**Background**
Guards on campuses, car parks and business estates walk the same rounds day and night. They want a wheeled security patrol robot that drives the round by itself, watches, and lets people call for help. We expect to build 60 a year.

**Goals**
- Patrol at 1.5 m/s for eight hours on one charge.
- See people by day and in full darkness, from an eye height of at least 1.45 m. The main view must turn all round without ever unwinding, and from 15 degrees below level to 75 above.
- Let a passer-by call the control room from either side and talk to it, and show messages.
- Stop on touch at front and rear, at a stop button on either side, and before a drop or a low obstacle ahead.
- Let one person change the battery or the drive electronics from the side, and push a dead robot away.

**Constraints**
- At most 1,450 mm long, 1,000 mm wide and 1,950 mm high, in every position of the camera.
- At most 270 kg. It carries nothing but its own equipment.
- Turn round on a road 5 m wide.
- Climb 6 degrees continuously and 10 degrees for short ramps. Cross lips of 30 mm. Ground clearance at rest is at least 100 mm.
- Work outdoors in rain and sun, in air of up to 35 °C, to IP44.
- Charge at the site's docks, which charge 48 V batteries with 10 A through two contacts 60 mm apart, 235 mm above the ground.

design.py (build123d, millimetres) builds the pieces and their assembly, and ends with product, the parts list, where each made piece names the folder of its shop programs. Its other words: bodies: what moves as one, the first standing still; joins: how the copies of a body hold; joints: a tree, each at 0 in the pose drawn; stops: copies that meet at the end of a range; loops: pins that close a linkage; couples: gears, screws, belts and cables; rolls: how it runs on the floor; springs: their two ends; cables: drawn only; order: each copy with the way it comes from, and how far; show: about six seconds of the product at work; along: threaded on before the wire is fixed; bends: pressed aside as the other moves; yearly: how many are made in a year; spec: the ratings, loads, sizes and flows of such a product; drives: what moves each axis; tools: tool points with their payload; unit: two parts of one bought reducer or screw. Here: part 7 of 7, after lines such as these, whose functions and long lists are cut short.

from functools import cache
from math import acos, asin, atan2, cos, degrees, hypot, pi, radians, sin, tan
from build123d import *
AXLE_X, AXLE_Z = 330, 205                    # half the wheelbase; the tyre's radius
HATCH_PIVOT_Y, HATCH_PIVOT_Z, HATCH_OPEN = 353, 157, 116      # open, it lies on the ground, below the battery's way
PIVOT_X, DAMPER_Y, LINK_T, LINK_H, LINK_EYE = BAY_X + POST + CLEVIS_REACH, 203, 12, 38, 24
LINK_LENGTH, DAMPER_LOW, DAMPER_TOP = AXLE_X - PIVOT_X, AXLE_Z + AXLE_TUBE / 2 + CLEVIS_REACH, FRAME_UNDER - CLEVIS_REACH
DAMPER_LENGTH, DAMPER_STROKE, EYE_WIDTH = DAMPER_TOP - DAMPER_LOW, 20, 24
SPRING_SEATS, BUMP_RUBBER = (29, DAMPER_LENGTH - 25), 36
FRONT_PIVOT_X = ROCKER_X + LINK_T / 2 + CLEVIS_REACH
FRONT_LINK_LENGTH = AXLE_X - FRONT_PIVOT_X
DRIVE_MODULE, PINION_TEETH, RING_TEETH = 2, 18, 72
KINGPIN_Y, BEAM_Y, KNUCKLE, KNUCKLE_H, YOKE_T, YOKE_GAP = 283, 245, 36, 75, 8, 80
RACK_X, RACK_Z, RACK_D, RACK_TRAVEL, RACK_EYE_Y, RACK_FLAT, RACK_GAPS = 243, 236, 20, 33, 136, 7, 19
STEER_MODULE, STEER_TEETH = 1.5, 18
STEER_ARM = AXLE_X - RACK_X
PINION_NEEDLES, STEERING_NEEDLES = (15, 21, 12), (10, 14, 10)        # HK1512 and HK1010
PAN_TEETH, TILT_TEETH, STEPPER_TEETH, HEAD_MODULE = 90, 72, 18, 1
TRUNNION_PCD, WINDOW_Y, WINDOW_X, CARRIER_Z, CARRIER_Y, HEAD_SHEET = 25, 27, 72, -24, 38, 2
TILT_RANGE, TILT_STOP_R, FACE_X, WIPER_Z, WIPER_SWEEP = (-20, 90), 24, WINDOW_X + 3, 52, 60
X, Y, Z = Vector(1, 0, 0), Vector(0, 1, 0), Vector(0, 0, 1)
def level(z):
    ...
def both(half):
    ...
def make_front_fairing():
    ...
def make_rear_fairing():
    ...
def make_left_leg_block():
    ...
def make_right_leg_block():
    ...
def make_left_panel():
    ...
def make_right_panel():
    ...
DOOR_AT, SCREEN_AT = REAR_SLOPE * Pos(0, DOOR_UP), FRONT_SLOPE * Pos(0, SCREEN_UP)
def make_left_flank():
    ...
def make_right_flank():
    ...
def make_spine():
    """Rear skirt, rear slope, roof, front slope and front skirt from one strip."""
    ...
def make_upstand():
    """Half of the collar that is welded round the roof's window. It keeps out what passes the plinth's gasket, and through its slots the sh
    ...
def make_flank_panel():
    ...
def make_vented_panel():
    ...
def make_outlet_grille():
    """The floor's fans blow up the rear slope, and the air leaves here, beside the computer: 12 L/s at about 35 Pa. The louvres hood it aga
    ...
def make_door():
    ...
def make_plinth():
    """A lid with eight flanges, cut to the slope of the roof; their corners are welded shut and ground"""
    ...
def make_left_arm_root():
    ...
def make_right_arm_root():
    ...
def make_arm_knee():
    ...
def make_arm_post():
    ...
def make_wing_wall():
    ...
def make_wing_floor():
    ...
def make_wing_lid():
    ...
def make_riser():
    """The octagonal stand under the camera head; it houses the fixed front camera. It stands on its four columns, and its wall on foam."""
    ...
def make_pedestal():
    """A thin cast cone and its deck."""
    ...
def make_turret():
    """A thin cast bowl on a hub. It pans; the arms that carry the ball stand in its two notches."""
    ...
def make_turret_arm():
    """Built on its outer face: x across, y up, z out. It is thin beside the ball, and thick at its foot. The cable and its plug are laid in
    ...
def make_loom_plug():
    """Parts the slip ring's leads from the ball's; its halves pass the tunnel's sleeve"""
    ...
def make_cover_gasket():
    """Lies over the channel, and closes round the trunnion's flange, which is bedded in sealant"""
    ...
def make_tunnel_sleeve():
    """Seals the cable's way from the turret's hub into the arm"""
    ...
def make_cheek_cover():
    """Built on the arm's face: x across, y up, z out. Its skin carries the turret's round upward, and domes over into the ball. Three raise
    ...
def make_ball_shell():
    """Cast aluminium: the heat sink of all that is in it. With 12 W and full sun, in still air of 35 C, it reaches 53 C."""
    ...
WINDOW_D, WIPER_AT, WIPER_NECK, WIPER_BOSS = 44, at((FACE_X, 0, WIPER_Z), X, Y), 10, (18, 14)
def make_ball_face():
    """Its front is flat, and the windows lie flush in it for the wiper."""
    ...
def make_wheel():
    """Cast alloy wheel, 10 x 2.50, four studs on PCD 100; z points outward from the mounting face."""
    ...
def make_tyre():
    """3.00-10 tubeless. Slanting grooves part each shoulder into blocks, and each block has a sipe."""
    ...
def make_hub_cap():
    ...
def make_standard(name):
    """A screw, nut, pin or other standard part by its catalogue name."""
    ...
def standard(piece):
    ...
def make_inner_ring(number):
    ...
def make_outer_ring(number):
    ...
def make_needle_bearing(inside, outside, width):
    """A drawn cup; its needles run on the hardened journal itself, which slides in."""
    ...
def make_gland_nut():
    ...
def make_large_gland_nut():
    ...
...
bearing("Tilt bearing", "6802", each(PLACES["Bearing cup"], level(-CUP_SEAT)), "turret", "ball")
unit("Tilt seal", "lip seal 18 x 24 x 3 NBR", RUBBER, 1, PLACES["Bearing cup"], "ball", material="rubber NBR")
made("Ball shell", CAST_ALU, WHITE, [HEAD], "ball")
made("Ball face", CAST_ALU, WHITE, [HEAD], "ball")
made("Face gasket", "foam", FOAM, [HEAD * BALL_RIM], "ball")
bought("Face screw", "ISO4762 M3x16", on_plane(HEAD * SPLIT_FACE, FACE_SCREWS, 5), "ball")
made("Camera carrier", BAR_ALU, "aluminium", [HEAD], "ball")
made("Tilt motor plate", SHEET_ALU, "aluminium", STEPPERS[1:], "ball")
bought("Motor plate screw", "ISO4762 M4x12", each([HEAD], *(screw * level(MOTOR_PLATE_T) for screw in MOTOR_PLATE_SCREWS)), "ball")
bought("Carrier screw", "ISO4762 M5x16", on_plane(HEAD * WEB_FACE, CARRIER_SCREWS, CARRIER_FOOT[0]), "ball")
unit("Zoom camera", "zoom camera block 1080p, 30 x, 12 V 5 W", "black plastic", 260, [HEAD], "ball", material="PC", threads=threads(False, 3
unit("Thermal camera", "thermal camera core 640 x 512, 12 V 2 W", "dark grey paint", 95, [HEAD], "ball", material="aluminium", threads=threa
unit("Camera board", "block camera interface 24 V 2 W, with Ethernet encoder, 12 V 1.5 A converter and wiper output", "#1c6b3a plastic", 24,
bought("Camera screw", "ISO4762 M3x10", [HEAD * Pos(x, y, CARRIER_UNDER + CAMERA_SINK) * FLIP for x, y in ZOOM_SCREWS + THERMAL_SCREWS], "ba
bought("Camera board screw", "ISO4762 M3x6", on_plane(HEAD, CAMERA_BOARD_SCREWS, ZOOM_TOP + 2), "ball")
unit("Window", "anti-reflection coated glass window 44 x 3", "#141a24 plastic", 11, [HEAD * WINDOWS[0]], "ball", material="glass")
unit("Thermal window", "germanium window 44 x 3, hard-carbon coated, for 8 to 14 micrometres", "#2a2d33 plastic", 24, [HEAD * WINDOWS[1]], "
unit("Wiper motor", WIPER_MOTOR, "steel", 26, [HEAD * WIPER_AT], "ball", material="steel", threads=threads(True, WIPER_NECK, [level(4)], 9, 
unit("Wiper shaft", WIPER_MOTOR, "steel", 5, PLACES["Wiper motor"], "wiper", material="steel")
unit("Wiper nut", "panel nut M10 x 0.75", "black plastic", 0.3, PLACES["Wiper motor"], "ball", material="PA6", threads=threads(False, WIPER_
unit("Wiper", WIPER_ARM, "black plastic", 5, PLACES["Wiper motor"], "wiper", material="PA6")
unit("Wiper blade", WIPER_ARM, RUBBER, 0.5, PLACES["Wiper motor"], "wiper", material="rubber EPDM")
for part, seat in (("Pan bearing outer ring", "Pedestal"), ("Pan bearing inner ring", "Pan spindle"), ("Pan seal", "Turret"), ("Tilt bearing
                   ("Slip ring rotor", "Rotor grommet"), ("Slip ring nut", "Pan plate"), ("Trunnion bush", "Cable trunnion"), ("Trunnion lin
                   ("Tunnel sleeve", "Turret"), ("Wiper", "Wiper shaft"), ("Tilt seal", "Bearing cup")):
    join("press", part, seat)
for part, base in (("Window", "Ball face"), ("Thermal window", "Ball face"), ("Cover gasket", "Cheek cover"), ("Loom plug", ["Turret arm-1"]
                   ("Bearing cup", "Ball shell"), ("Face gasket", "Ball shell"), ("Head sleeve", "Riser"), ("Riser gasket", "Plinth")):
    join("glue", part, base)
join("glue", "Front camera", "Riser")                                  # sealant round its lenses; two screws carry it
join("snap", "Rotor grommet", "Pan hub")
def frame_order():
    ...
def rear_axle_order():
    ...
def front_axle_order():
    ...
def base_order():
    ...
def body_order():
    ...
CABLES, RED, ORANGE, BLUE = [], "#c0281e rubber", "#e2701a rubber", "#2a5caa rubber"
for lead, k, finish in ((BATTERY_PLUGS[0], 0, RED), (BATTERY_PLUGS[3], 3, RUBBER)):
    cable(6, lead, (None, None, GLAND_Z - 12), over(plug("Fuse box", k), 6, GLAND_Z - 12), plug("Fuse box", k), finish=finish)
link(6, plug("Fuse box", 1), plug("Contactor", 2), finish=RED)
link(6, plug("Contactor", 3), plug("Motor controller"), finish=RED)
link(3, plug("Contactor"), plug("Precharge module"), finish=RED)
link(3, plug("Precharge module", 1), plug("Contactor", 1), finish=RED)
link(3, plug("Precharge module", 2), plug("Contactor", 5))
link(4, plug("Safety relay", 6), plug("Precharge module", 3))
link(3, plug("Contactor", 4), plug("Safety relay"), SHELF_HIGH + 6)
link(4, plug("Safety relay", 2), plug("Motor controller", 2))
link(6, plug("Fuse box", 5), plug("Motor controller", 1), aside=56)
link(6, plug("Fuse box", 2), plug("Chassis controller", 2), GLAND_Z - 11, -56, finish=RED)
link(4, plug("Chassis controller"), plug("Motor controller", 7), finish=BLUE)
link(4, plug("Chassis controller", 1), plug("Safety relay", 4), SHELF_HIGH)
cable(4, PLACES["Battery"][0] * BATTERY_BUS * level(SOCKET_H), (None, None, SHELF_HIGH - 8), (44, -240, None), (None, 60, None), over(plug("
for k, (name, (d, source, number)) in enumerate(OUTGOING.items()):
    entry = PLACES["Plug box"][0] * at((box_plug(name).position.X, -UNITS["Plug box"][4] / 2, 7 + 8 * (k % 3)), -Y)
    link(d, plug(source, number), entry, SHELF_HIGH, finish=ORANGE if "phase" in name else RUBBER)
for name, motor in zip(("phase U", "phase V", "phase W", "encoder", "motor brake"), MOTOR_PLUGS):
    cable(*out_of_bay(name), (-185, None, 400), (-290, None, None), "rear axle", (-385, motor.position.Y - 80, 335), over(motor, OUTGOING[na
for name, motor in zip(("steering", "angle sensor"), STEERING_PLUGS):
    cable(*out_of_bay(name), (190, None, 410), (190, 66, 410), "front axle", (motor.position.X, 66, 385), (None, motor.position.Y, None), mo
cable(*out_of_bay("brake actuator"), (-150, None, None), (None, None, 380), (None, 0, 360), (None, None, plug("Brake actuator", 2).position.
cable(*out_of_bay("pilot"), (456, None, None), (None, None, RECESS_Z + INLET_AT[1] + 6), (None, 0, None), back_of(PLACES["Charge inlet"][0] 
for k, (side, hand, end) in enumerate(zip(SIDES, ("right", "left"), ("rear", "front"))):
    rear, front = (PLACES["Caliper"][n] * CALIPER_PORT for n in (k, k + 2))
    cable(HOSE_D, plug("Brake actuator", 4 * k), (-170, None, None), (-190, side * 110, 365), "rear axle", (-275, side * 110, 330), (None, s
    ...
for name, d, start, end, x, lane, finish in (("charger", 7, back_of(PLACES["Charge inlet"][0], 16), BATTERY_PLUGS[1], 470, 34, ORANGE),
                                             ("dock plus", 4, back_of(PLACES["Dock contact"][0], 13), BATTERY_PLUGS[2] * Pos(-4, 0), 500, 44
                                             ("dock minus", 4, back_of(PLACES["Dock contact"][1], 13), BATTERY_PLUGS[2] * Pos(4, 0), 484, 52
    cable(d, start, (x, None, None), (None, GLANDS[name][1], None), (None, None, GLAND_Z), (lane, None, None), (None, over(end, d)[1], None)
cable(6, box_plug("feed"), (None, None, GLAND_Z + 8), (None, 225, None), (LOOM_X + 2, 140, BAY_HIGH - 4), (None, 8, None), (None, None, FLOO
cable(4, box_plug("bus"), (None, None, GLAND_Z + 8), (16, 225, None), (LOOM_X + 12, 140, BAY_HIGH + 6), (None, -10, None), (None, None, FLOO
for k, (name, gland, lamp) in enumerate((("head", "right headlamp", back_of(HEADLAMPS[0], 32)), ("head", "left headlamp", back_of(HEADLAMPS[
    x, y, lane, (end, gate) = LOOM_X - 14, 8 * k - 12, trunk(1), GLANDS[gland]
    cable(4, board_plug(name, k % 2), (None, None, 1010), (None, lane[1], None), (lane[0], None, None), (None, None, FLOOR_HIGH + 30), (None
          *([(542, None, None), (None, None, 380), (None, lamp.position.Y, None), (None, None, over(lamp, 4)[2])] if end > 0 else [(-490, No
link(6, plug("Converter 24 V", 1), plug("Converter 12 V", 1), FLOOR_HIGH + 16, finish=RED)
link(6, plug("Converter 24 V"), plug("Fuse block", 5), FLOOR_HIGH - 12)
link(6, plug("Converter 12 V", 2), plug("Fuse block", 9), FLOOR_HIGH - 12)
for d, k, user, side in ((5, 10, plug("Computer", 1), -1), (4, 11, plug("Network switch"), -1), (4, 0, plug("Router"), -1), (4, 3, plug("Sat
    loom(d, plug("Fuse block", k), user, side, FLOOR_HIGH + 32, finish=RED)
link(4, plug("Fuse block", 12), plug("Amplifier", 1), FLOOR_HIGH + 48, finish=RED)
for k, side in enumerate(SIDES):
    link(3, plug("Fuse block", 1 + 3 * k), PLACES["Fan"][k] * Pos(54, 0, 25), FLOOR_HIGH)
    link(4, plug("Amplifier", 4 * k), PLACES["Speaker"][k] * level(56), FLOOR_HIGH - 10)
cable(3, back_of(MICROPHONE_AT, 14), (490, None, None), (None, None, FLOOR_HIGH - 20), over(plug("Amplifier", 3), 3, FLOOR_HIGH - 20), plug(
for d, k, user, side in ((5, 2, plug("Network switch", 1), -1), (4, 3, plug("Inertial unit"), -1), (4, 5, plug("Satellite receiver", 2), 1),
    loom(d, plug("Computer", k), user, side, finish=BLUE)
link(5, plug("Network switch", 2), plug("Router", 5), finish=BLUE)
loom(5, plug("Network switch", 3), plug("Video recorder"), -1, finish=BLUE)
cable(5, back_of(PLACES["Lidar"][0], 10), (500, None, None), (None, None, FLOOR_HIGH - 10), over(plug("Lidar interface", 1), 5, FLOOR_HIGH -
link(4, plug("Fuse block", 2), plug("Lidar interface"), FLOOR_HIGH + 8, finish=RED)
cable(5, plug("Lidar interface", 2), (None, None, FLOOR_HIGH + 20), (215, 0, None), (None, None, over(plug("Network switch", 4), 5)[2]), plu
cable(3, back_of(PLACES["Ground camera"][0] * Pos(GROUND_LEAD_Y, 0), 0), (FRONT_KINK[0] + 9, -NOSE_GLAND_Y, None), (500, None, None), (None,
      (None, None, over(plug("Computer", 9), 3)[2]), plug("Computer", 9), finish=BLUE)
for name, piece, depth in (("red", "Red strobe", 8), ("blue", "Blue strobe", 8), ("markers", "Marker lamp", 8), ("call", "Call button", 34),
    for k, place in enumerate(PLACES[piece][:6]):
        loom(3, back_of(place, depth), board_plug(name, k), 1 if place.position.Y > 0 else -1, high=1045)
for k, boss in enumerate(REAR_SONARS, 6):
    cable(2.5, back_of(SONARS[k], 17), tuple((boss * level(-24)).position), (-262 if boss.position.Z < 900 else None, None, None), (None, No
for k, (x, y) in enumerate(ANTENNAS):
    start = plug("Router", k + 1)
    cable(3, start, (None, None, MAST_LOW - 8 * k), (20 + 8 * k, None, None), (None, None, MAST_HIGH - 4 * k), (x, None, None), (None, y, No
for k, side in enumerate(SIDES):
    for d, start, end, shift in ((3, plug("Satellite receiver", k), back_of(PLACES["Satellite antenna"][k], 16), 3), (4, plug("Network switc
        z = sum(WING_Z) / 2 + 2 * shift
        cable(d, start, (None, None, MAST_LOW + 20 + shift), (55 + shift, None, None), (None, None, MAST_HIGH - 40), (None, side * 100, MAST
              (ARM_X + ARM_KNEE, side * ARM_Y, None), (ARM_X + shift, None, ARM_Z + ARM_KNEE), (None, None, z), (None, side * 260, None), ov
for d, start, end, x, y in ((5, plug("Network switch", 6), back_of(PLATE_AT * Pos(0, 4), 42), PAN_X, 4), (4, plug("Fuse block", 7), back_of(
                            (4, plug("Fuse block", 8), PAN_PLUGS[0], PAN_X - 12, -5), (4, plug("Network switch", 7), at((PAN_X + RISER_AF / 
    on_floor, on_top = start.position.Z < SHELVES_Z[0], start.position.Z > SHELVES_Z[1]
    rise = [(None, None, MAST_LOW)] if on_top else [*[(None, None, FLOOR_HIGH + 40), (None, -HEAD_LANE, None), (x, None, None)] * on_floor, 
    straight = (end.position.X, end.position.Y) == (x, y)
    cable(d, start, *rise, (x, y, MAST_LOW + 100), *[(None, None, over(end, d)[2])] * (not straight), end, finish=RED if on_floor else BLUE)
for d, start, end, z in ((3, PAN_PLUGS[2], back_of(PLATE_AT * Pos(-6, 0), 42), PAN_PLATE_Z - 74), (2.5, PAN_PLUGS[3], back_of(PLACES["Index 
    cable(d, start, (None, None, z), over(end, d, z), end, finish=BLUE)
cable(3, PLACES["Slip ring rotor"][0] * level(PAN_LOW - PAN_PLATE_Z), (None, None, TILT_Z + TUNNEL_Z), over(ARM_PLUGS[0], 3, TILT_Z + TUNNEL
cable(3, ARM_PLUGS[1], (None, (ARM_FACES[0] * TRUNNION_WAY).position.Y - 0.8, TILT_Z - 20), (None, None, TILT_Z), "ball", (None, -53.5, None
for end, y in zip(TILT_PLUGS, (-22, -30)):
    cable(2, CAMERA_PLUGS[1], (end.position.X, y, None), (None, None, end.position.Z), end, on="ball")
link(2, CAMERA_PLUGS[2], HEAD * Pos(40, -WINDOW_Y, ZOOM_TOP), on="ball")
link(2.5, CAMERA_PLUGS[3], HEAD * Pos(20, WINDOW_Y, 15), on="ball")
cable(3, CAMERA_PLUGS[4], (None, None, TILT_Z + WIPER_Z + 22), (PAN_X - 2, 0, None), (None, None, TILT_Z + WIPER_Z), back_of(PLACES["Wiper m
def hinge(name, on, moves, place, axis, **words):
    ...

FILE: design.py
def left_steer(shift):
    """How far the left knuckle turns when the rack moves so far to the left."""
    inner, arm = Vector(-STEER_ARM, RACK_EYE_Y + shift - KINGPIN_Y), Vector(*ARM_EYE)
    opening = acos((inner.length ** 2 + arm.length ** 2 - TIE_ROD ** 2) / (2 * inner.length * arm.length))
    return degrees(atan2(inner.Y, inner.X) - opening - atan2(arm.Y, arm.X))


REAR_SWING, FRONT_SWING, ROLL = (list(both(round(degrees(asin(DAMPER_STROKE / arm)) - 0.1, 1))) for arm in (LINK_LENGTH, FRONT_LINK_LENGTH, DAMPER_Y))
RACK_RATIO = -radians(STEER_MODULE * STEER_TEETH / 2)
STEER_LOCK, LEFT_LOCK = round(-RACK_TRAVEL / RACK_RATIO, 1), [round(left_steer(shift), 1) for shift in both(RACK_TRAVEL)[::-1]]
DRIVE_RATIO, PAN_RATIO, TILT_RATIO = RING_TEETH / PINION_TEETH, PAN_TEETH / STEPPER_TEETH, TILT_TEETH / STEPPER_TEETH
JOINTS = [hinge("rear axle swing", "chassis", "rear axle", Pos(-PIVOT_X, 0, AXLE_Z), Y, range=REAR_SWING), hinge("front axle roll", "chassis", "rocker", ROCKER_AT, X, range=ROLL),
          hinge("front axle swing", "rocker", "front axle", Pos(FRONT_PIVOT_X, 0, AXLE_Z), -Y, range=FRONT_SWING),
          hinge("brake release", "rear axle", "brake lever", LEVER_AT, Y, range=[0, 30], holds_by=["Drive motor-1", "Brake lever-1"])]
for k, corner in enumerate(CORNER_NAMES):
    JOINTS += [hinge(f"{corner} damper eye", AXLES[k // 2], f"{corner} damper", DAMPERS[k], Y, range=[-10, 10]) | ({"type": "ball", "axis": rounded(Z)} if k > 1 else {}),
               {"name": f"{corner} damper", "type": "slide", "on": f"{corner} damper", "moves": f"{corner} damper rod", "at": rounded(DAMPERS[k].position), "axis": rounded(Z), "range": list(both(DAMPER_STROKE))}]
JOINTS += [hinge("drive", "rear axle", "differential", REAR, Y), hinge("drive rotor", "rear axle", "drive rotor", MOTOR_AT, Y), *(hinge(spider, "differential", spider, REAR, SPIDER_AXES[1].z_axis.direction) for spider in SPIDERS),
           hinge("steering", "front axle", "steering pinion", HOUSING_AT, Z, range=list(both(STEER_LOCK))),
           {"name": "rack", "type": "slide", "on": "front axle", "moves": "rack", "at": rounded(RACK_AT.position), "axis": rounded(Y), "range": list(both(RACK_TRAVEL))}]
for k, side in enumerate(SIDES):
    JOINTS += [hinge(KNUCKLES[k], "front axle", KNUCKLES[k], KINGPINS[k], Z, range=sorted(side * angle for angle in LEFT_LOCK)), hinge(TIE_RODS[k], "rack", TIE_RODS[k], INNER_EYES[k], Z, range=[-20, 20])]
JOINTS += [hinge(wheel, on, wheel, place, Y) for wheel, on, place in zip(WHEEL_BODIES, ["rear axle", "rear axle", *KNUCKLES], WHEELS)]
JOINTS += [hinge("pan", "chassis", "turret", HEAD, Z), hinge("pan rotor", "chassis", "pan rotor", STEPPERS[0], Z),
           hinge("tilt", "turret", "ball", HEAD, -Y, range=list(TILT_RANGE)), hinge("tilt rotor", "ball", "tilt rotor", STEPPERS[1], -Y),
           hinge("wiper", "ball", "wiper", HEAD * WIPER_AT, -X, range=[0, WIPER_SWEEP])]
for k, (side, hatch) in enumerate(zip(SIDES, HATCHES)):
    JOINTS.append(hinge(hatch, "chassis", hatch, Pos(0, side * HATCH_PIVOT_Y, HATCH_PIVOT_Z), X * -side, range=[0, HATCH_OPEN], after=dict.fromkeys(LOCKS[2 * k:2 * k + 2], 90), holds_by=[f"Hatch cam-{2 * k + 1}", f"Cam keeper-{2 * k + 1}"]))
JOINTS.append(hinge("door", "chassis", "door", HINGES[0] * level(HINGE_UP), -DOOR_AT.y_axis.direction, range=[0, 180], after=dict.fromkeys(LOCKS[4:], 90), holds_by=["Door cam-1", "Door frame-1"]))
for k, (name, place) in enumerate(zip(LOCKS, BASE_LOCKS + DOOR_LOCKS)):
    pair = [f"Hatch lock-{k + 1}", f"Hatch knob-{k + 1}"] if k < 4 else [f"Door lock-{k - 3}", f"Door plug-{k - 3}"]
    JOINTS.append(hinge(name, [*HATCHES, "door"][k // 2], name, place, place.z_axis.direction * (-1 if place.y_axis.direction.Z > 0 else 1), range=[0, 90], holds_by=pair))

if __name__ == "__main__":
    assembly = Compound(children=[
        *[place * make_rail() for place in PLACES["Rail"]],  # Rail
        *[place * make_cross_member() for place in PLACES["Cross member"]],  # Cross member
        *[place * make_post() for place in PLACES["Post"]],  # Post
        *[place * make_end_post() for place in PLACES["End post"]],  # End post
        *[place * make_horn() for place in PLACES["Horn"]],  # Horn
        *[place * make_bumper_carrier() for place in PLACES["Bumper carrier"]],  # Bumper carrier
        *[place * make_battery_tray() for place in PLACES["Battery tray"]],  # Battery tray
        *[place * make_sill() for place in PLACES["Sill"]],  # Sill
        *[place * make_rear_bulkhead() for place in PLACES["Rear bulkhead"]],  # Rear bulkhead
        *[place * make_front_bulkhead() for place in PLACES["Front bulkhead"]],  # Front bulkhead
        *[place * make_jamb() for place in PLACES["Jamb"]],  # Jamb
        *[place * make_jamb_seal() for place in PLACES["Jamb seal"]],  # Jamb seal
        *[place * make_tray_lip() for place in PLACES["Tray lip"]],  # Tray lip
        *[place * make_dock_beam() for place in PLACES["Dock beam"]],  # Dock beam
        *[place * make_shelf_bearer() for place in PLACES["Shelf bearer"]],  # Shelf bearer
        *[place * make_shelf_runner() for place in PLACES["Shelf runner"]],  # Shelf runner
        *[place * make_rocker_bar() for place in PLACES["Rocker bar"]],  # Rocker bar
        *[place * make_panel_bracket() for place in PLACES["Panel bracket"]],  # Panel bracket
        *[place * make_clevis() for place in PLACES["Clevis"]],  # Clevis
        *[place * make_rivet_nut() for place in PLACES["Rivet nut"]],  # Rivet nut
        *[place * standard("Bracket nut") for place in PLACES["Bracket nut"]],  # Bracket nut
        *[place * standard("Pivot nut") for place in PLACES["Pivot nut"]],  # Pivot nut
        *[place * standard("Battery nut") for place in PLACES["Battery nut"]],  # Battery nut
        *[place * make_trailing_link() for place in PLACES["Trailing link"]],  # Trailing link
        *[place * make_front_link() for place in PLACES["Front link"]],  # Front link
        *[place * make_rocker() for place in PLACES["Rocker"]],  # Rocker
        *[place * make_slide_pad() for place in PLACES["Slide pad"]],  # Slide pad
        *[place * make_pivot_bush() for place in PLACES["Pivot bush"]],  # Pivot bush
        *[place * make_pivot_sleeve() for place in PLACES["Pivot sleeve"]],  # Pivot sleeve
        *[place * standard("Rocker washer") for place in PLACES["Rocker washer"]],  # Rocker washer
        *[place * standard("Rocker bolt") for place in PLACES["Rocker bolt"]],  # Rocker bolt
        *[place * make_damper_body() for place in PLACES["Damper body"]],  # Damper body
        *[place * make_damper_rod() for place in PLACES["Damper rod"]],  # Damper rod
        *[place * make_damper_ball() for place in PLACES["Damper ball"]],  # Damper ball
        *[place * make_bump_rubber() for place in PLACES["Bump rubber"]],  # Bump rubber
        *[place * make_road_spring() for place in PLACES["Road spring"]],  # Road spring
        *[place * standard("Eye bolt") for place in PLACES["Eye bolt"]],  # Eye bolt
        *[place * standard("Eye nut") for place in PLACES["Eye nut"]],  # Eye nut
        *[place * make_wheel() for place in PLACES["Wheel"]],  # Wheel
        *[place * make_tyre() for place in PLACES["Tyre"]],  # Tyre
        *[place * make_hub_cap() for place in PLACES["Hub cap"]],  # Hub cap
        *[place * make_wheel_stud() for place in PLACES["Wheel stud"]],  # Wheel stud
        *[place * standard("Wheel nut") for place in PLACES["Wheel nut"]],  # Wheel nut
        *[place * make_axle_washer() for place in PLACES["Axle washer"]],  # Axle washer
        *[place * standard("Axle nut") for place in PLACES["Axle nut"]],  # Axle nut
        *[place * make_gear_case() for place in PLACES["Gear case"]],  # Gear case
        *[place * make_gear_cover() for place in PLACES["Gear cover"]],  # Gear cover
        *[place * make_case_gasket() for place in PLACES["Case gasket"]],  # Case gasket
        *[place * standard("Case dowel") for place in PLACES["Case dowel"]],  # Case dowel
        *[place * standard("Case screw") for place in PLACES["Case screw"]],  # Case screw
        *[place * make_shaft_seal() for place in PLACES["Shaft seal"]],  # Shaft seal
        *[place * make_axle_flange() for place in PLACES["Axle flange"]],  # Axle flange
        *[place * make_axle_tube() for place in PLACES["Axle tube"]],  # Axle tube
        *[place * make_caliper_bracket() for place in PLACES["Caliper bracket"]],  # Caliper bracket
        *[place * make_bearing_housing() for place in PLACES["Bearing housing"]],  # Bearing housing
        *[place * standard("Flange bolt") for place in PLACES["Flange bolt"]],  # Flange bolt
        *[place * make_carrier_cup() for place in PLACES["Carrier cup"]],  # Carrier cup
        *[place * make_ring_gear() for place in PLACES["Ring gear"]],  # Ring gear
        *[place * standard("Ring bolt") for place in PLACES["Ring bolt"]],  # Ring bolt
        *[place * standard("Spider pin") for place in PLACES["Spider pin"]],  # Spider pin
        *[place * standard("Spider pin screw") for place in PLACES["Spider pin screw"]],  # Spider pin screw
        *[place * make_spider_gear() for place in PLACES["Spider gear"]],  # Spider gear
        *[place * make_side_gear() for place in PLACES["Side gear"]],  # Side gear
        *[place * make_spider_washer() for place in PLACES["Spider washer"]],  # Spider washer
        *[place * make_side_washer() for place in PLACES["Side washer"]],  # Side washer
        *[place * make_inner_ring("6908") for place in PLACES["Carrier bearing inner ring"]],  # Carrier bearing inner ring
        *[place * make_outer_ring("6908") for place in PLACES["Carrier bearing outer ring"]],  # Carrier bearing outer ring
        *[place * make_drive_pinion() for place in PLACES["Drive pinion"]],  # Drive pinion
        *[place * standard("Pinion pin") for place in PLACES["Pinion pin"]],  # Pinion pin
        *[place * make_needle_bearing(*PINION_NEEDLES) for place in PLACES["Pinion bearing"]],  # Pinion bearing
        *[place * make_drive_motor() for place in PLACES["Drive motor"]],  # Drive motor
        *[place * make_drive_rotor() for place in PLACES["Drive rotor"]],  # Drive rotor
        *[place * make_brake_lever() for place in PLACES["Brake lever"]],  # Brake lever
        *[place * standard("Motor bolt") for place in PLACES["Motor bolt"]],  # Motor bolt
        *[place * make_half_shaft() for place in PLACES["Half shaft"]],  # Half shaft
        *[place * make_inner_ring("6204") for place in PLACES["Rear bearing inner ring"]],  # Rear bearing inner ring
        *[place * make_outer_ring("6204") for place in PLACES["Rear bearing outer ring"]],  # Rear bearing outer ring
        *[place * make_circlip() for place in PLACES["Circlip"]],  # Circlip

        *[place * make_rear_hub() for place in PLACES["Rear hub"]],  # Rear hub
        *[place * make_brake_disc() for place in PLACES["Brake disc"]],  # Brake disc
        *[place * standard("Disc screw") for place in PLACES["Disc screw"]],  # Disc screw
        *[place * make_caliper() for place in PLACES["Caliper"]],  # Caliper
        *[place * standard("Caliper bolt") for place in PLACES["Caliper bolt"]],  # Caliper bolt
        *[place * make_axle_beam() for place in PLACES["Axle beam"]],  # Axle beam
        *[place * make_kingpin_yoke() for place in PLACES["Kingpin yoke"]],  # Kingpin yoke
        *[place * make_kingpin() for place in PLACES["Kingpin"]],  # Kingpin
        *[place * make_kingpin_washer() for place in PLACES["Kingpin washer"]],  # Kingpin washer
        *[place * standard("Kingpin nut") for place in PLACES["Kingpin nut"]],  # Kingpin nut
        *[place * make_knuckle() for place in PLACES["Knuckle"]],  # Knuckle
        *[place * make_stub_axle() for place in PLACES["Stub axle"]],  # Stub axle
        *[place * make_steering_arm() for place in PLACES["Steering arm"]],  # Steering arm
        *[place * make_knuckle_bracket() for place in PLACES["Knuckle bracket"]],  # Knuckle bracket
        *[place * make_kingpin_bush() for place in PLACES["Kingpin bush"]],  # Kingpin bush
        *[place * make_front_hub() for place in PLACES["Front hub"]],  # Front hub
        *[place * make_inner_ring("6204") for place in PLACES["Front bearing inner ring"]],  # Front bearing inner ring
        *[place * make_outer_ring("6204") for place in PLACES["Front bearing outer ring"]],  # Front bearing outer ring
        *[place * make_hub_spacer() for place in PLACES["Hub spacer"]],  # Hub spacer
        *[place * make_steering_housing() for place in PLACES["Steering housing"]],  # Steering housing
        *[place * standard("Housing bolt") for place in PLACES["Housing bolt"]],  # Housing bolt
        *[place * make_rack_bush() for place in PLACES["Rack bush"]],  # Rack bush
        *[place * make_rack() for place in PLACES["Rack"]],  # Rack
        *[place * make_rack_stop_screw() for place in PLACES["Rack stop screw"]],  # Rack stop screw
        *[place * make_rack_seal() for place in PLACES["Rack seal"]],  # Rack seal
        *[place * make_steering_pinion() for place in PLACES["Steering pinion"]],  # Steering pinion
        *[place * standard("Steering pin") for place in PLACES["Steering pin"]],  # Steering pin
        *[place * make_needle_bearing(*STEERING_NEEDLES) for place in PLACES["Steering bearing"]],  # Steering bearing
        *[place * make_steering_motor() for place in PLACES["Steering motor"]],  # Steering motor
        *[place * make_steering_output() for place in PLACES["Steering output"]],  # Steering output
        *[place * standard("Gearbox bolt") for place in PLACES["Gearbox bolt"]],  # Gearbox bolt
        *[place * make_rod_end() for place in PLACES["Rod end"]],  # Rod end
        *[place * make_rod_end_ball() for place in PLACES["Rod end ball"]],  # Rod end ball
        *[place * standard("Tie rod") for place in PLACES["Tie rod"]],  # Tie rod
        *[place * standard("Tie rod nut") for place in PLACES["Tie rod nut"]],  # Tie rod nut
        *[place * standard("Rack bolt") for place in PLACES["Rack bolt"]],  # Rack bolt
        *[place * standard("Arm bolt") for place in PLACES["Arm bolt"]],  # Arm bolt
        *[place * standard("Arm nut") for place in PLACES["Arm nut"]],  # Arm nut
        *[place * make_front_fairing() for place in PLACES["Front fairing"]],  # Front fairing
        *[place * make_rear_fairing() for place in PLACES["Rear fairing"]],  # Rear fairing
        *[place * make_right_panel() for place in PLACES["Right panel"]],  # Right panel
        *[place * make_left_panel() for place in PLACES["Left panel"]],  # Left panel
        *[place * make_deck() for place in PLACES["Deck"]],  # Deck
        *[place * make_deck_seal() for place in PLACES["Deck seal"]],  # Deck seal
        *[place * standard("Fairing washer") for place in PLACES["Fairing washer"]],  # Fairing washer
        *[place * standard("Deck screw") for place in PLACES["Deck screw"]],  # Deck screw
        *[place * standard("Panel screw") for place in PLACES["Panel screw"]],  # Panel screw
        *[place * standard("Foot nut") for place in PLACES["Foot nut"]],  # Foot nut
        *[place * standard("Foot screw") for place in PLACES["Foot screw"]],  # Foot screw
        *[place * make_right_leg_block() for place in PLACES["Right leg block"]],  # Right leg block
        *[place * make_left_leg_block() for place in PLACES["Left leg block"]],  # Left leg block
        *[place * standard("Leg screw") for place in PLACES["Leg screw"]],  # Leg screw
        *[place * make_deck_grommet() for place in PLACES["Deck grommet"]],  # Deck grommet
        *[place * make_loom_collar() for place in PLACES["Loom collar"]],  # Loom collar
        *[place * make_hatch() for place in PLACES["Hatch"]],  # Hatch
        *[place * make_window_hatch() for place in PLACES["Window hatch"]],  # Window hatch
        *[place * make_hatch_window() for place in PLACES["Hatch window"]],  # Hatch window
        *[place * make_hatch_pivot() for place in PLACES["Hatch pivot"]],  # Hatch pivot
        *[place * make_hatch_edging() for place in PLACES["Hatch edging"]],  # Hatch edging
        *[place * make_cam_keeper() for place in PLACES["Cam keeper"]],  # Cam keeper
        *[place * make_stop_cup() for place in PLACES["Stop cup"]],  # Stop cup
        *[place * standard("Cup screw") for place in PLACES["Cup screw"]],  # Cup screw
        *[place * make_stop_button() for place in PLACES["Stop button"]],  # Stop button
        *[place * make_headlamp() for place in PLACES["Headlamp"]],  # Headlamp
        *[place * make_tail_lamp() for place in PLACES["Tail lamp"]],  # Tail lamp
        *[place * standard("Base lamp nut") for place in PLACES["Base lamp nut"]],  # Base lamp nut
        *[place * standard("Number plate screw") for place in PLACES["Number plate screw"]],  # Number plate screw
        *[place * standard("Number plate nut") for place in PLACES["Number plate nut"]],  # Number plate nut
        *[place * make_charge_recess() for place in PLACES["Charge recess"]],  # Charge recess
        *[place * standard("Recess screw") for place in PLACES["Recess screw"]],  # Recess screw
        *[place * standard("Dock screw") for place in PLACES["Dock screw"]],  # Dock screw
        *[place * make_charge_inlet() for place in PLACES["Charge inlet"]],  # Charge inlet
        *[place * make_dock_contact() for place in PLACES["Dock contact"]],  # Dock contact
        *[place * standard("Contact nut") for place in PLACES["Contact nut"]],  # Contact nut
        *[place * make_safety_edge() for place in PLACES["Safety edge"]],  # Safety edge
        *[place * standard("Bumper screw") for place in PLACES["Bumper screw"]],  # Bumper screw
        *[place * make_battery() for place in PLACES["Battery"]],  # Battery
        *[place * standard("Battery screw") for place in PLACES["Battery screw"]],  # Battery screw
        *[place * make_unit("Motor controller") for place in PLACES["Motor controller"]],  # Motor controller
        *[place * make_unit("Contactor") for place in PLACES["Contactor"]],  # Contactor
        *[place * make_unit("Precharge module") for place in PLACES["Precharge module"]],  # Precharge module
        *[place * make_unit("Plug box") for place in PLACES["Plug box"]],  # Plug box
        *[place * make_unit("Fuse box") for place in PLACES["Fuse box"]],  # Fuse box
        *[place * make_unit("Safety relay") for place in PLACES["Safety relay"]],  # Safety relay
        *[place * make_unit("Chassis controller") for place in PLACES["Chassis controller"]],  # Chassis controller
        *[place * make_unit("Brake actuator") for place in PLACES["Brake actuator"]],  # Brake actuator
        *[place * make_unit("Converter 24 V") for place in PLACES["Converter 24 V"]],  # Converter 24 V
        *[place * make_unit("Converter 12 V") for place in PLACES["Converter 12 V"]],  # Converter 12 V
        *[place * make_unit("Fuse block") for place in PLACES["Fuse block"]],  # Fuse block
        *[place * make_unit("Amplifier") for place in PLACES["Amplifier"]],  # Amplifier
        *[place * make_unit("Computer") for place in PLACES["Computer"]],  # Computer
        *[place * make_unit("Video recorder") for place in PLACES["Video recorder"]],  # Video recorder
        *[place * make_unit("Network switch") for place in PLACES["Network switch"]],  # Network switch
        *[place * make_unit("Router") for place in PLACES["Router"]],  # Router
        *[place * make_unit("Satellite receiver") for place in PLACES["Satellite receiver"]],  # Satellite receiver
        *[place * make_unit("Inertial unit") for place in PLACES["Inertial unit"]],  # Inertial unit
        *[place * make_unit("Lidar interface") for place in PLACES["Lidar interface"]],  # Lidar interface
        *[place * make_bay_shelf() for place in PLACES["Bay shelf"]],  # Bay shelf
        *[place * standard("Bay shelf screw") for place in PLACES["Bay shelf screw"]],  # Bay shelf screw
        *[place * standard("Bay unit stud") for place in PLACES["Bay unit stud"]],  # Bay unit stud
        *[place * standard("Bay unit nut") for place in PLACES["Bay unit nut"]],  # Bay unit nut
        *[place * standard("Bulkhead unit stud") for place in PLACES["Bulkhead unit stud"]],  # Bulkhead unit stud
        *[place * standard("Bulkhead unit nut") for place in PLACES["Bulkhead unit nut"]],  # Bulkhead unit nut
        *[place * standard("Floor unit stud") for place in PLACES["Floor unit stud"]],  # Floor unit stud
        *[place * standard("Floor unit nut") for place in PLACES["Floor unit nut"]],  # Floor unit nut
        *[place * standard("Lower unit stud") for place in PLACES["Lower unit stud"]],  # Lower unit stud
        *[place * standard("Lower unit nut") for place in PLACES["Lower unit nut"]],  # Lower unit nut
        *[place * standard("Upper unit stud") for place in PLACES["Upper unit stud"]],  # Upper unit stud
        *[place * standard("Upper unit nut") for place in PLACES["Upper unit nut"]],  # Upper unit nut
        *[place * make_cable_clip() for place in PLACES["Cable clip"]],  # Cable clip
        *[place * standard("Clip screw") for place in PLACES["Clip screw"]],  # Clip screw
        *[place * make_hose_clip() for place in PLACES["Hose clip"]],  # Hose clip
        *[place * standard("Hose clip stud") for place in PLACES["Hose clip stud"]],  # Hose clip stud
        *[place * standard("Hose clip nut") for place in PLACES["Hose clip nut"]],  # Hose clip nut
        *[place * standard("Hose clip screw") for place in PLACES["Hose clip screw"]],  # Hose clip screw
        *[place * standard("Gland") for place in PLACES["Gland"]],  # Gland
        *[place * make_gland_nut() for place in PLACES["Gland nut"]],  # Gland nut
        *[place * make_standard("GLAND M16") for place in PLACES["Large gland"]],  # Large gland
        *[place * make_large_gland_nut() for place in PLACES["Large gland nut"]],  # Large gland nut
        *[place * make_floor() for place in PLACES["Floor"]],  # Floor
        *[place * make_floor_grommet() for place in PLACES["Floor grommet"]],  # Floor grommet
        *[place * make_body_mount() for place in PLACES["Body mount"]],  # Body mount
        *[place * standard("Mount washer") for place in PLACES["Mount washer"]],  # Mount washer
        *[place * standard("Upper mount bolt") for place in PLACES["Upper mount bolt"]],  # Upper mount bolt
        *[place * standard("Lower mount bolt") for place in PLACES["Lower mount bolt"]],  # Lower mount bolt
        *[place * make_payload_rail() for place in PLACES["Payload rail"]],  # Payload rail
        *[place * standard("Rail screw") for place in PLACES["Rail screw"]],  # Rail screw
        *[place * make_rear_skirt_seal() for place in PLACES["Rear skirt seal"]],  # Rear skirt seal
        *[place * make_front_skirt_seal() for place in PLACES["Front skirt seal"]],  # Front skirt seal
        *[place * make_mast_foot() for place in PLACES["Mast foot"]],  # Mast foot
        *[place * make_mast_post() for place in PLACES["Mast post"]],  # Mast post
        *[place * standard("Profile washer") for place in PLACES["Profile washer"]],  # Profile washer
        *[place * standard("Profile bolt") for place in PLACES["Profile bolt"]],  # Profile bolt
        *[place * make_lower_shelf() for place in PLACES["Lower shelf"]],  # Lower shelf
        *[place * make_upper_shelf() for place in PLACES["Upper shelf"]],  # Upper shelf
        *[place * standard("Shelf screw") for place in PLACES["Shelf screw"]],  # Shelf screw
        *[place * make_speaker() for place in PLACES["Speaker"]],  # Speaker
        *[place * standard("Speaker stud") for place in PLACES["Speaker stud"]],  # Speaker stud
        *[place * standard("Speaker nut") for place in PLACES["Speaker nut"]],  # Speaker nut
        *[place * make_fan() for place in PLACES["Fan"]],  # Fan
        *[place * standard("Fan stud") for place in PLACES["Fan stud"]],  # Fan stud
        *[place * standard("Fan nut") for place in PLACES["Fan nut"]],  # Fan nut
        *[place * make_lamp_board() for place in PLACES["Lamp board"]],  # Lamp board
        *[place * standard("Board post") for place in PLACES["Board post"]],  # Board post
        *[place * standard("Board screw") for place in PLACES["Board screw"]],  # Board screw
        *[place * make_spine() for place in PLACES["Spine"]],  # Spine
        *[place * make_right_flank() for place in PLACES["Right flank"]],  # Right flank
        *[place * make_left_flank() for place in PLACES["Left flank"]],  # Left flank
        *[place * make_upstand() for place in PLACES["Upstand"]],  # Upstand
        *[place * standard("Shell nut") for place in PLACES["Shell nut"]],  # Shell nut
        *[place * standard("Shell screw") for place in PLACES["Shell screw"]],  # Shell screw
        *[place * make_panel_spacer() for place in PLACES["Panel spacer"]],  # Panel spacer
        *[place * make_panel_frame() for place in PLACES["Panel frame"]],  # Panel frame
        *[place * standard("Panel standoff") for place in PLACES["Panel standoff"]],  # Panel standoff
        *[place * make_panel_gasket() for place in PLACES["Panel gasket"]],  # Panel gasket
        *[place * make_flank_panel() for place in PLACES["Flank panel"]],  # Flank panel
        *[place * make_vented_panel() for place in PLACES["Vented panel"]],  # Vented panel
        *[place * make_outlet_grille() for place in PLACES["Outlet grille"]],  # Outlet grille
        *[place * make_capped_screw() for place in PLACES["Capped screw"]],  # Capped screw
        *[place * make_door_spacer() for place in PLACES["Door spacer"]],  # Door spacer
        *[place * make_door_frame() for place in PLACES["Door frame"]],  # Door frame
        *[place * make_door_gasket() for place in PLACES["Door gasket"]],  # Door gasket
        *[place * make_door() for place in PLACES["Door"]],  # Door
        *[place * make_door_rib() for place in PLACES["Door rib"]],  # Door rib
        *[place * make_fixed_leaf() for place in PLACES["Fixed leaf"]],  # Fixed leaf
        *[place * make_door_leaf() for place in PLACES["Door leaf"]],  # Door leaf
        *[place * standard("Hinge nut") for place in PLACES["Hinge nut"]],  # Hinge nut
        *[place * make_door_pull() for place in PLACES["Door pull"]],  # Door pull
        *[place * make_hatch_lock() for place in PLACES["Hatch lock"]],  # Hatch lock
        *[place * make_hatch_knob() for place in PLACES["Hatch knob"]],  # Hatch knob
        *[place * make_hatch_cam() for place in PLACES["Hatch cam"]],  # Hatch cam
        *[place * make_door_lock() for place in PLACES["Door lock"]],  # Door lock
        *[place * make_door_plug() for place in PLACES["Door plug"]],  # Door plug
        *[place * make_door_cam() for place in PLACES["Door cam"]],  # Door cam
        *[place * make_lock_nut() for place in PLACES["Lock nut"]],  # Lock nut
        *[place * standard("Cam screw") for place in PLACES["Cam screw"]],  # Cam screw
        *[place * make_strobe() for place in PLACES["Red strobe"]],  # Red strobe
        *[place * make_strobe() for place in PLACES["Blue strobe"]],  # Blue strobe
        *[place * make_marker_lamp() for place in PLACES["Marker lamp"]],  # Marker lamp
        *[place * standard("Lamp nut") for place in PLACES["Lamp nut"]],  # Lamp nut
        *[place * make_call_button() for place in PLACES["Call button"]],  # Call button
        *[place * make_button_nut() for place in PLACES["Button nut"]],  # Button nut
        *[place * make_upper_sonar_boss() for place in PLACES["Upper sonar boss"]],  # Upper sonar boss
        *[place * make_lower_sonar_boss() for place in PLACES["Lower sonar boss"]],  # Lower sonar boss
        *[place * make_sonar_sleeve() for place in PLACES["Sonar sleeve"]],  # Sonar sleeve
        *[place * make_sonar() for place in PLACES["Sonar"]],  # Sonar
        *[place * make_screen() for place in PLACES["Screen"]],  # Screen
        *[place * make_screen_gasket() for place in PLACES["Screen gasket"]],  # Screen gasket
        *[place * make_screen_clamp() for place in PLACES["Screen clamp"]],  # Screen clamp
        *[place * standard("Clamp screw") for place in PLACES["Clamp screw"]],  # Clamp screw
        *[place * make_nose() for place in PLACES["Nose"]],  # Nose
        *[place * standard("Nose screw") for place in PLACES["Nose screw"]],  # Nose screw
        *[place * make_lidar() for place in PLACES["Lidar"]],  # Lidar
        *[place * standard("Lidar screw") for place in PLACES["Lidar screw"]],  # Lidar screw
        *[place * make_ground_camera() for place in PLACES["Ground camera"]],  # Ground camera
        *[place * standard("Ground camera screw") for place in PLACES["Ground camera screw"]],  # Ground camera screw
        *[place * make_microphone() for place in PLACES["Microphone"]],  # Microphone
        *[place * make_plinth() for place in PLACES["Plinth"]],  # Plinth
        *[place * make_plinth_gasket() for place in PLACES["Plinth gasket"]],  # Plinth gasket
        *[place * make_plinth_grommet() for place in PLACES["Plinth grommet"]],  # Plinth grommet
        *[place * make_vent_membrane() for place in PLACES["Vent membrane"]],  # Vent membrane
        *[place * make_right_arm_root() for place in PLACES["Right arm root"]],  # Right arm root
        *[place * make_left_arm_root() for place in PLACES["Left arm root"]],  # Left arm root
        *[place * make_arm_knee() for place in PLACES["Arm knee"]],  # Arm knee
        *[place * make_arm_post() for place in PLACES["Arm post"]],  # Arm post
        *[place * make_wing_floor() for place in PLACES["Wing floor"]],  # Wing floor
        *[place * make_wing_wall() for place in PLACES["Wing wall"]],  # Wing wall
        *[place * make_wing_lid() for place in PLACES["Wing lid"]],  # Wing lid
        *[place * make_wing_plug() for place in PLACES["Wing plug"]],  # Wing plug
        *[place * make_pod_camera() for place in PLACES["Pod camera"]],  # Pod camera
        *[place * make_pod_lens() for place in PLACES["Pod lens"]],  # Pod lens
        *[place * make_pod_vent() for place in PLACES["Pod vent"]],  # Pod vent
        *[place * standard("Pod screw") for place in PLACES["Pod screw"]],  # Pod screw
        *[place * make_antenna_seal() for place in PLACES["Antenna seal"]],  # Antenna seal
        *[place * make_satellite_antenna() for place in PLACES["Satellite antenna"]],  # Satellite antenna
        *[place * make_antenna_nut() for place in PLACES["Antenna nut"]],  # Antenna nut
        *[place * make_antenna_block() for place in PLACES["Antenna block"]],  # Antenna block
        *[place * standard("Block screw") for place in PLACES["Block screw"]],  # Block screw
        *[place * make_rod_antenna() for place in PLACES["Rod antenna"]],  # Rod antenna
        *[place * standard("Rear mast bolt") for place in PLACES["Rear mast bolt"]],  # Rear mast bolt
        *[place * standard("Front mast bolt") for place in PLACES["Front mast bolt"]],  # Front mast bolt
        *[place * make_mast_shim() for place in PLACES["Mast shim"]],  # Mast shim
        *[place * make_slot_nut() for place in PLACES["Slot nut"]],  # Slot nut
        *[place * standard("Inner tie washer") for place in PLACES["Inner tie washer"]],  # Inner tie washer
        *[place * standard("Outer tie washer") for place in PLACES["Outer tie washer"]],  # Outer tie washer
        *[place * standard("Tie screw") for place in PLACES["Tie screw"]],  # Tie screw
        *[place * make_riser() for place in PLACES["Riser"]],  # Riser
        *[place * make_riser_gasket() for place in PLACES["Riser gasket"]],  # Riser gasket
        *[place * make_head_sleeve() for place in PLACES["Head sleeve"]],  # Head sleeve
        *[place * standard("Riser seal") for place in PLACES["Riser seal"]],  # Riser seal
        *[place * make_front_camera() for place in PLACES["Front camera"]],  # Front camera
        *[place * standard("Front camera screw") for place in PLACES["Front camera screw"]],  # Front camera screw
        *[place * make_pedestal() for place in PLACES["Pedestal"]],  # Pedestal
        *[place * standard("Head bolt") for place in PLACES["Head bolt"]],  # Head bolt
        *[place * make_inner_ring("6808") for place in PLACES["Pan bearing inner ring"]],  # Pan bearing inner ring
        *[place * make_outer_ring("6808") for place in PLACES["Pan bearing outer ring"]],  # Pan bearing outer ring
        *[place * make_pan_spindle() for place in PLACES["Pan spindle"]],  # Pan spindle
        *[place * standard("Spindle screw") for place in PLACES["Spindle screw"]],  # Spindle screw
        *[place * make_pan_seal() for place in PLACES["Pan seal"]],  # Pan seal
        *[place * make_pan_gear() for place in PLACES["Pan gear"]],  # Pan gear
        *[place * make_pan_hub() for place in PLACES["Pan hub"]],  # Pan hub
        *[place * make_race_spacer() for place in PLACES["Race spacer"]],  # Race spacer
        *[place * standard("Pan hub screw") for place in PLACES["Pan hub screw"]],  # Pan hub screw
        *[place * standard("Pan gear screw") for place in PLACES["Pan gear screw"]],  # Pan gear screw
        *[place * make_index_magnet() for place in PLACES["Index magnet"]],  # Index magnet
        *[place * make_pan_plate() for place in PLACES["Pan plate"]],  # Pan plate
        *[place * standard("Index nut") for place in PLACES["Index nut"]],  # Index nut
        *[place * standard("Index lock nut") for place in PLACES["Index lock nut"]],  # Index lock nut
        *[place * make_index_switch() for place in PLACES["Index switch"]],  # Index switch
        *[place * make_plate_spacer() for place in PLACES["Plate spacer"]],  # Plate spacer
        *[place * standard("Plate screw") for place in PLACES["Plate screw"]],  # Plate screw
        *[place * make_slip_ring() for place in PLACES["Slip ring"]],  # Slip ring
        *[place * make_slip_ring_rotor() for place in PLACES["Slip ring rotor"]],  # Slip ring rotor
        *[place * make_rotor_grommet() for place in PLACES["Rotor grommet"]],  # Rotor grommet
        *[place * standard("Slip ring nut") for place in PLACES["Slip ring nut"]],  # Slip ring nut
        *[place * standard("Slip ring screw") for place in PLACES["Slip ring screw"]],  # Slip ring screw
        *[place * make_stepper() for place in PLACES["Stepper"]],  # Stepper
        *[place * make_stepper_rotor() for place in PLACES["Stepper rotor"]],  # Stepper rotor
        *[place * standard("Stepper screw") for place in PLACES["Stepper screw"]],  # Stepper screw
        *[place * make_stepper_pinion() for place in PLACES["Stepper pinion"]],  # Stepper pinion
        *[place * standard("Pinion set screw") for place in PLACES["Pinion set screw"]],  # Pinion set screw
        *[place * make_turret() for place in PLACES["Turret"]],  # Turret
        *[place * make_turret_arm() for place in PLACES["Turret arm"]],  # Turret arm
        *[place * standard("Turret screw") for place in PLACES["Turret screw"]],  # Turret screw
        *[place * standard("Tilt stop screw") for place in PLACES["Tilt stop screw"]],  # Tilt stop screw
        *[place * make_tunnel_sleeve() for place in PLACES["Tunnel sleeve"]],  # Tunnel sleeve
        *[place * make_loom_plug() for place in PLACES["Loom plug"]],  # Loom plug
        *[place * make_cover_gasket() for place in PLACES["Cover gasket"]],  # Cover gasket
        *[place * make_cable_trunnion() for place in PLACES["Cable trunnion"]],  # Cable trunnion
        *[place * make_gear_trunnion() for place in PLACES["Gear trunnion"]],  # Gear trunnion
        *[place * standard("Trunnion screw") for place in PLACES["Trunnion screw"]],  # Trunnion screw
        *[place * make_cheek_cover() for place in PLACES["Cheek cover"]],  # Cheek cover
        *[place * standard("Cover screw") for place in PLACES["Cover screw"]],  # Cover screw
        *[place * make_tilt_gear() for place in PLACES["Tilt gear"]],  # Tilt gear
        *[place * standard("Gear screw") for place in PLACES["Gear screw"]],  # Gear screw
        *[place * make_trunnion_bush() for place in PLACES["Trunnion bush"]],  # Trunnion bush
        *[place * make_trunnion_liner() for place in PLACES["Trunnion liner"]],  # Trunnion liner
        *[place * make_bearing_cup() for place in PLACES["Bearing cup"]],  # Bearing cup
        *[place * make_inner_ring("6802") for place in PLACES["Tilt bearing inner ring"]],  # Tilt bearing inner ring
        *[place * make_outer_ring("6802") for place in PLACES["Tilt bearing outer ring"]],  # Tilt bearing outer ring
        *[place * make_tilt_seal() for place in PLACES["Tilt seal"]],  # Tilt seal
        *[place * make_ball_shell() for place in PLACES["Ball shell"]],  # Ball shell
        *[place * make_ball_face() for place in PLACES["Ball face"]],  # Ball face
        *[place * make_face_gasket() for place in PLACES["Face gasket"]],  # Face gasket
        *[place * standard("Face screw") for place in PLACES["Face screw"]],  # Face screw
        *[place * make_camera_carrier() for place in PLACES["Camera carrier"]],  # Camera carrier
        *[place * standard("Carrier screw") for place in PLACES["Carrier screw"]],  # Carrier screw
        *[place * make_zoom_camera() for place in PLACES["Zoom camera"]],  # Zoom camera
        *[place * make_thermal_camera() for place in PLACES["Thermal camera"]],  # Thermal camera
        *[place * make_camera_board() for place in PLACES["Camera board"]],  # Camera board
        *[place * standard("Camera screw") for place in PLACES["Camera screw"]],  # Camera screw
        *[place * standard("Camera board screw") for place in PLACES["Camera board screw"]],  # Camera board screw
        *[place * make_tilt_motor_plate() for place in PLACES["Tilt motor plate"]],  # Tilt motor plate
        *[place * standard("Motor plate screw") for place in PLACES["Motor plate screw"]],  # Motor plate screw
        *[place * standard("Tilt stepper screw") for place in PLACES["Tilt stepper screw"]],  # Tilt stepper screw
        *[place * make_window() for place in PLACES["Window"]],  # Window
        *[place * make_window() for place in PLACES["Thermal window"]],  # Thermal window
        *[place * make_wiper_motor() for place in PLACES["Wiper motor"]],  # Wiper motor
        *[place * make_wiper_shaft() for place in PLACES["Wiper shaft"]],  # Wiper shaft
        *[place * make_wiper_nut() for place in PLACES["Wiper nut"]],  # Wiper nut
        *[place * make_wiper_blade() for place in PLACES["Wiper blade"]],  # Wiper blade
        *[place * make_wiper() for place in PLACES["Wiper"]],  # Wiper
    ])

product = {
    "name": "Wheeled security patrol robot",
    "yearly": 60,
    "pieces": PIECES,
    "bodies": BODIES,
    "joins": JOINS,
    "joints": JOINTS,
    "stops": [{"joint": "rack", "at": end, "between": ["Rack-1", "Rack stop screw-1"]} for end in both(RACK_TRAVEL)],
    "loops": [{"between": [f"{corner} damper rod", "chassis"], "at": rounded(eye), "axis": rounded(Y), **({"type": "ball"} if eye.X > 0 else {})} for corner, (eye, _) in zip(CORNER_NAMES, EYES[4:])]
             + [{"between": [tie_rod, knuckle], "at": rounded(eye.position), "axis": rounded(Z)} for tie_rod, knuckle, eye in zip(TIE_RODS, KNUCKLES, OUTER_EYES)],
    "couples": [{"follows": "drive rotor", "drive": "drive", "ratio": -DRIVE_RATIO, "between": ["Drive pinion-1", "Ring gear-1"]},
                # Straight ahead; in a bend the spider gears let the wheels differ
                *({"follows": wheel, "drive": "drive", "ratio": 1, "between": [f"Side gear-{n}", "Spider gear-1"], "unit": True} for n, wheel in enumerate(REAR_WHEELS, 1)),
                {"follows": "rack", "drive": "steering", "ratio": RACK_RATIO, "between": ["Rack-1", "Steering pinion-1"]},
                {"follows": "pan rotor", "drive": "pan", "ratio": -PAN_RATIO, "between": ["Stepper pinion-1", "Pan gear-1"]},
                {"follows": "tilt rotor", "drive": "tilt", "ratio": TILT_RATIO, "between": ["Stepper pinion-2", "Tilt gear-1"]}],
    "springs": [{"copy": f"Road spring-{n}", "from": [f"{corner} damper", rounded((place * level(SPRING_SEATS[0])).position)], "to": [f"{corner} damper rod", rounded((place * level(SPRING_SEATS[1])).position)]}
                for n, (corner, place) in enumerate(zip(CORNER_NAMES, DAMPERS), 1)],
    "bends": [[f"Bump rubber-{n}", f"Damper body-{n}"] for n in range(1, len(CORNERS) + 1)],
    "rolls": {"along": rounded(X), "wheels": [[wheel, f"Tyre-{n}"] for n, wheel in enumerate(WHEEL_BODIES, 1)], "driven_by": "left rear wheel"},
    "drives": [{"joint": "drive", "by": ["Drive motor-1", "Drive rotor-1"], "rated": 82, "peak": 205, "speed": 420, "brake": True},
               {"joint": "steering", "by": ["Steering motor-1", "Steering output-1"], "rated": 9, "peak": 18, "speed": 300},
               {"joint": "pan", "by": ["Stepper-1", "Stepper rotor-1"], "rated": 1.5, "peak": 2, "speed": 60},
               {"joint": "tilt", "by": ["Stepper-2", "Stepper rotor-2"], "rated": 1.2, "peak": 1.6, "speed": 40},
               {"joint": "wiper", "by": ["Wiper motor-1", "Wiper shaft-1"], "rated": 0.1, "peak": 0.2, "speed": 120}],

    "tools": [{"on": "Ball face-1", "at": rounded((HEAD * Pos(WINDOW_X, 0)).position), "payload_kg": 0}],
    "cables": CABLES,
    "order": frame_order() + rear_axle_order() + front_axle_order() + base_order() + body_order(),
    "show": [{"move": {"drive": 180, "pan": 60}, "seconds": 1.5}, {"move": {"steering": 130, "pan": -120, "tilt": 45}, "seconds": 1.5}, {"light": True, "seconds": 0.5},
             {"move": {"wiper": WIPER_SWEEP}, "seconds": 0.5}, {"move": {"steering": -130, "pan": 100, "tilt": -15, "wiper": 0}, "seconds": 1.5}, {"move": {"drive": 360, "steering": 0, "pan": 0, "tilt": 0}, "seconds": 1.5}],
    "spec": {"size": [1300, 900, 1725], "grams": 240000, "volts": 48, "watts": 340, "run_hours": 8, "ip": 44, "mates": [["Rear hub-1", "PCD 100"], ["Front hub-1", "PCD 100"], ["Pan plate-1", "NEMA 17"]]},
}
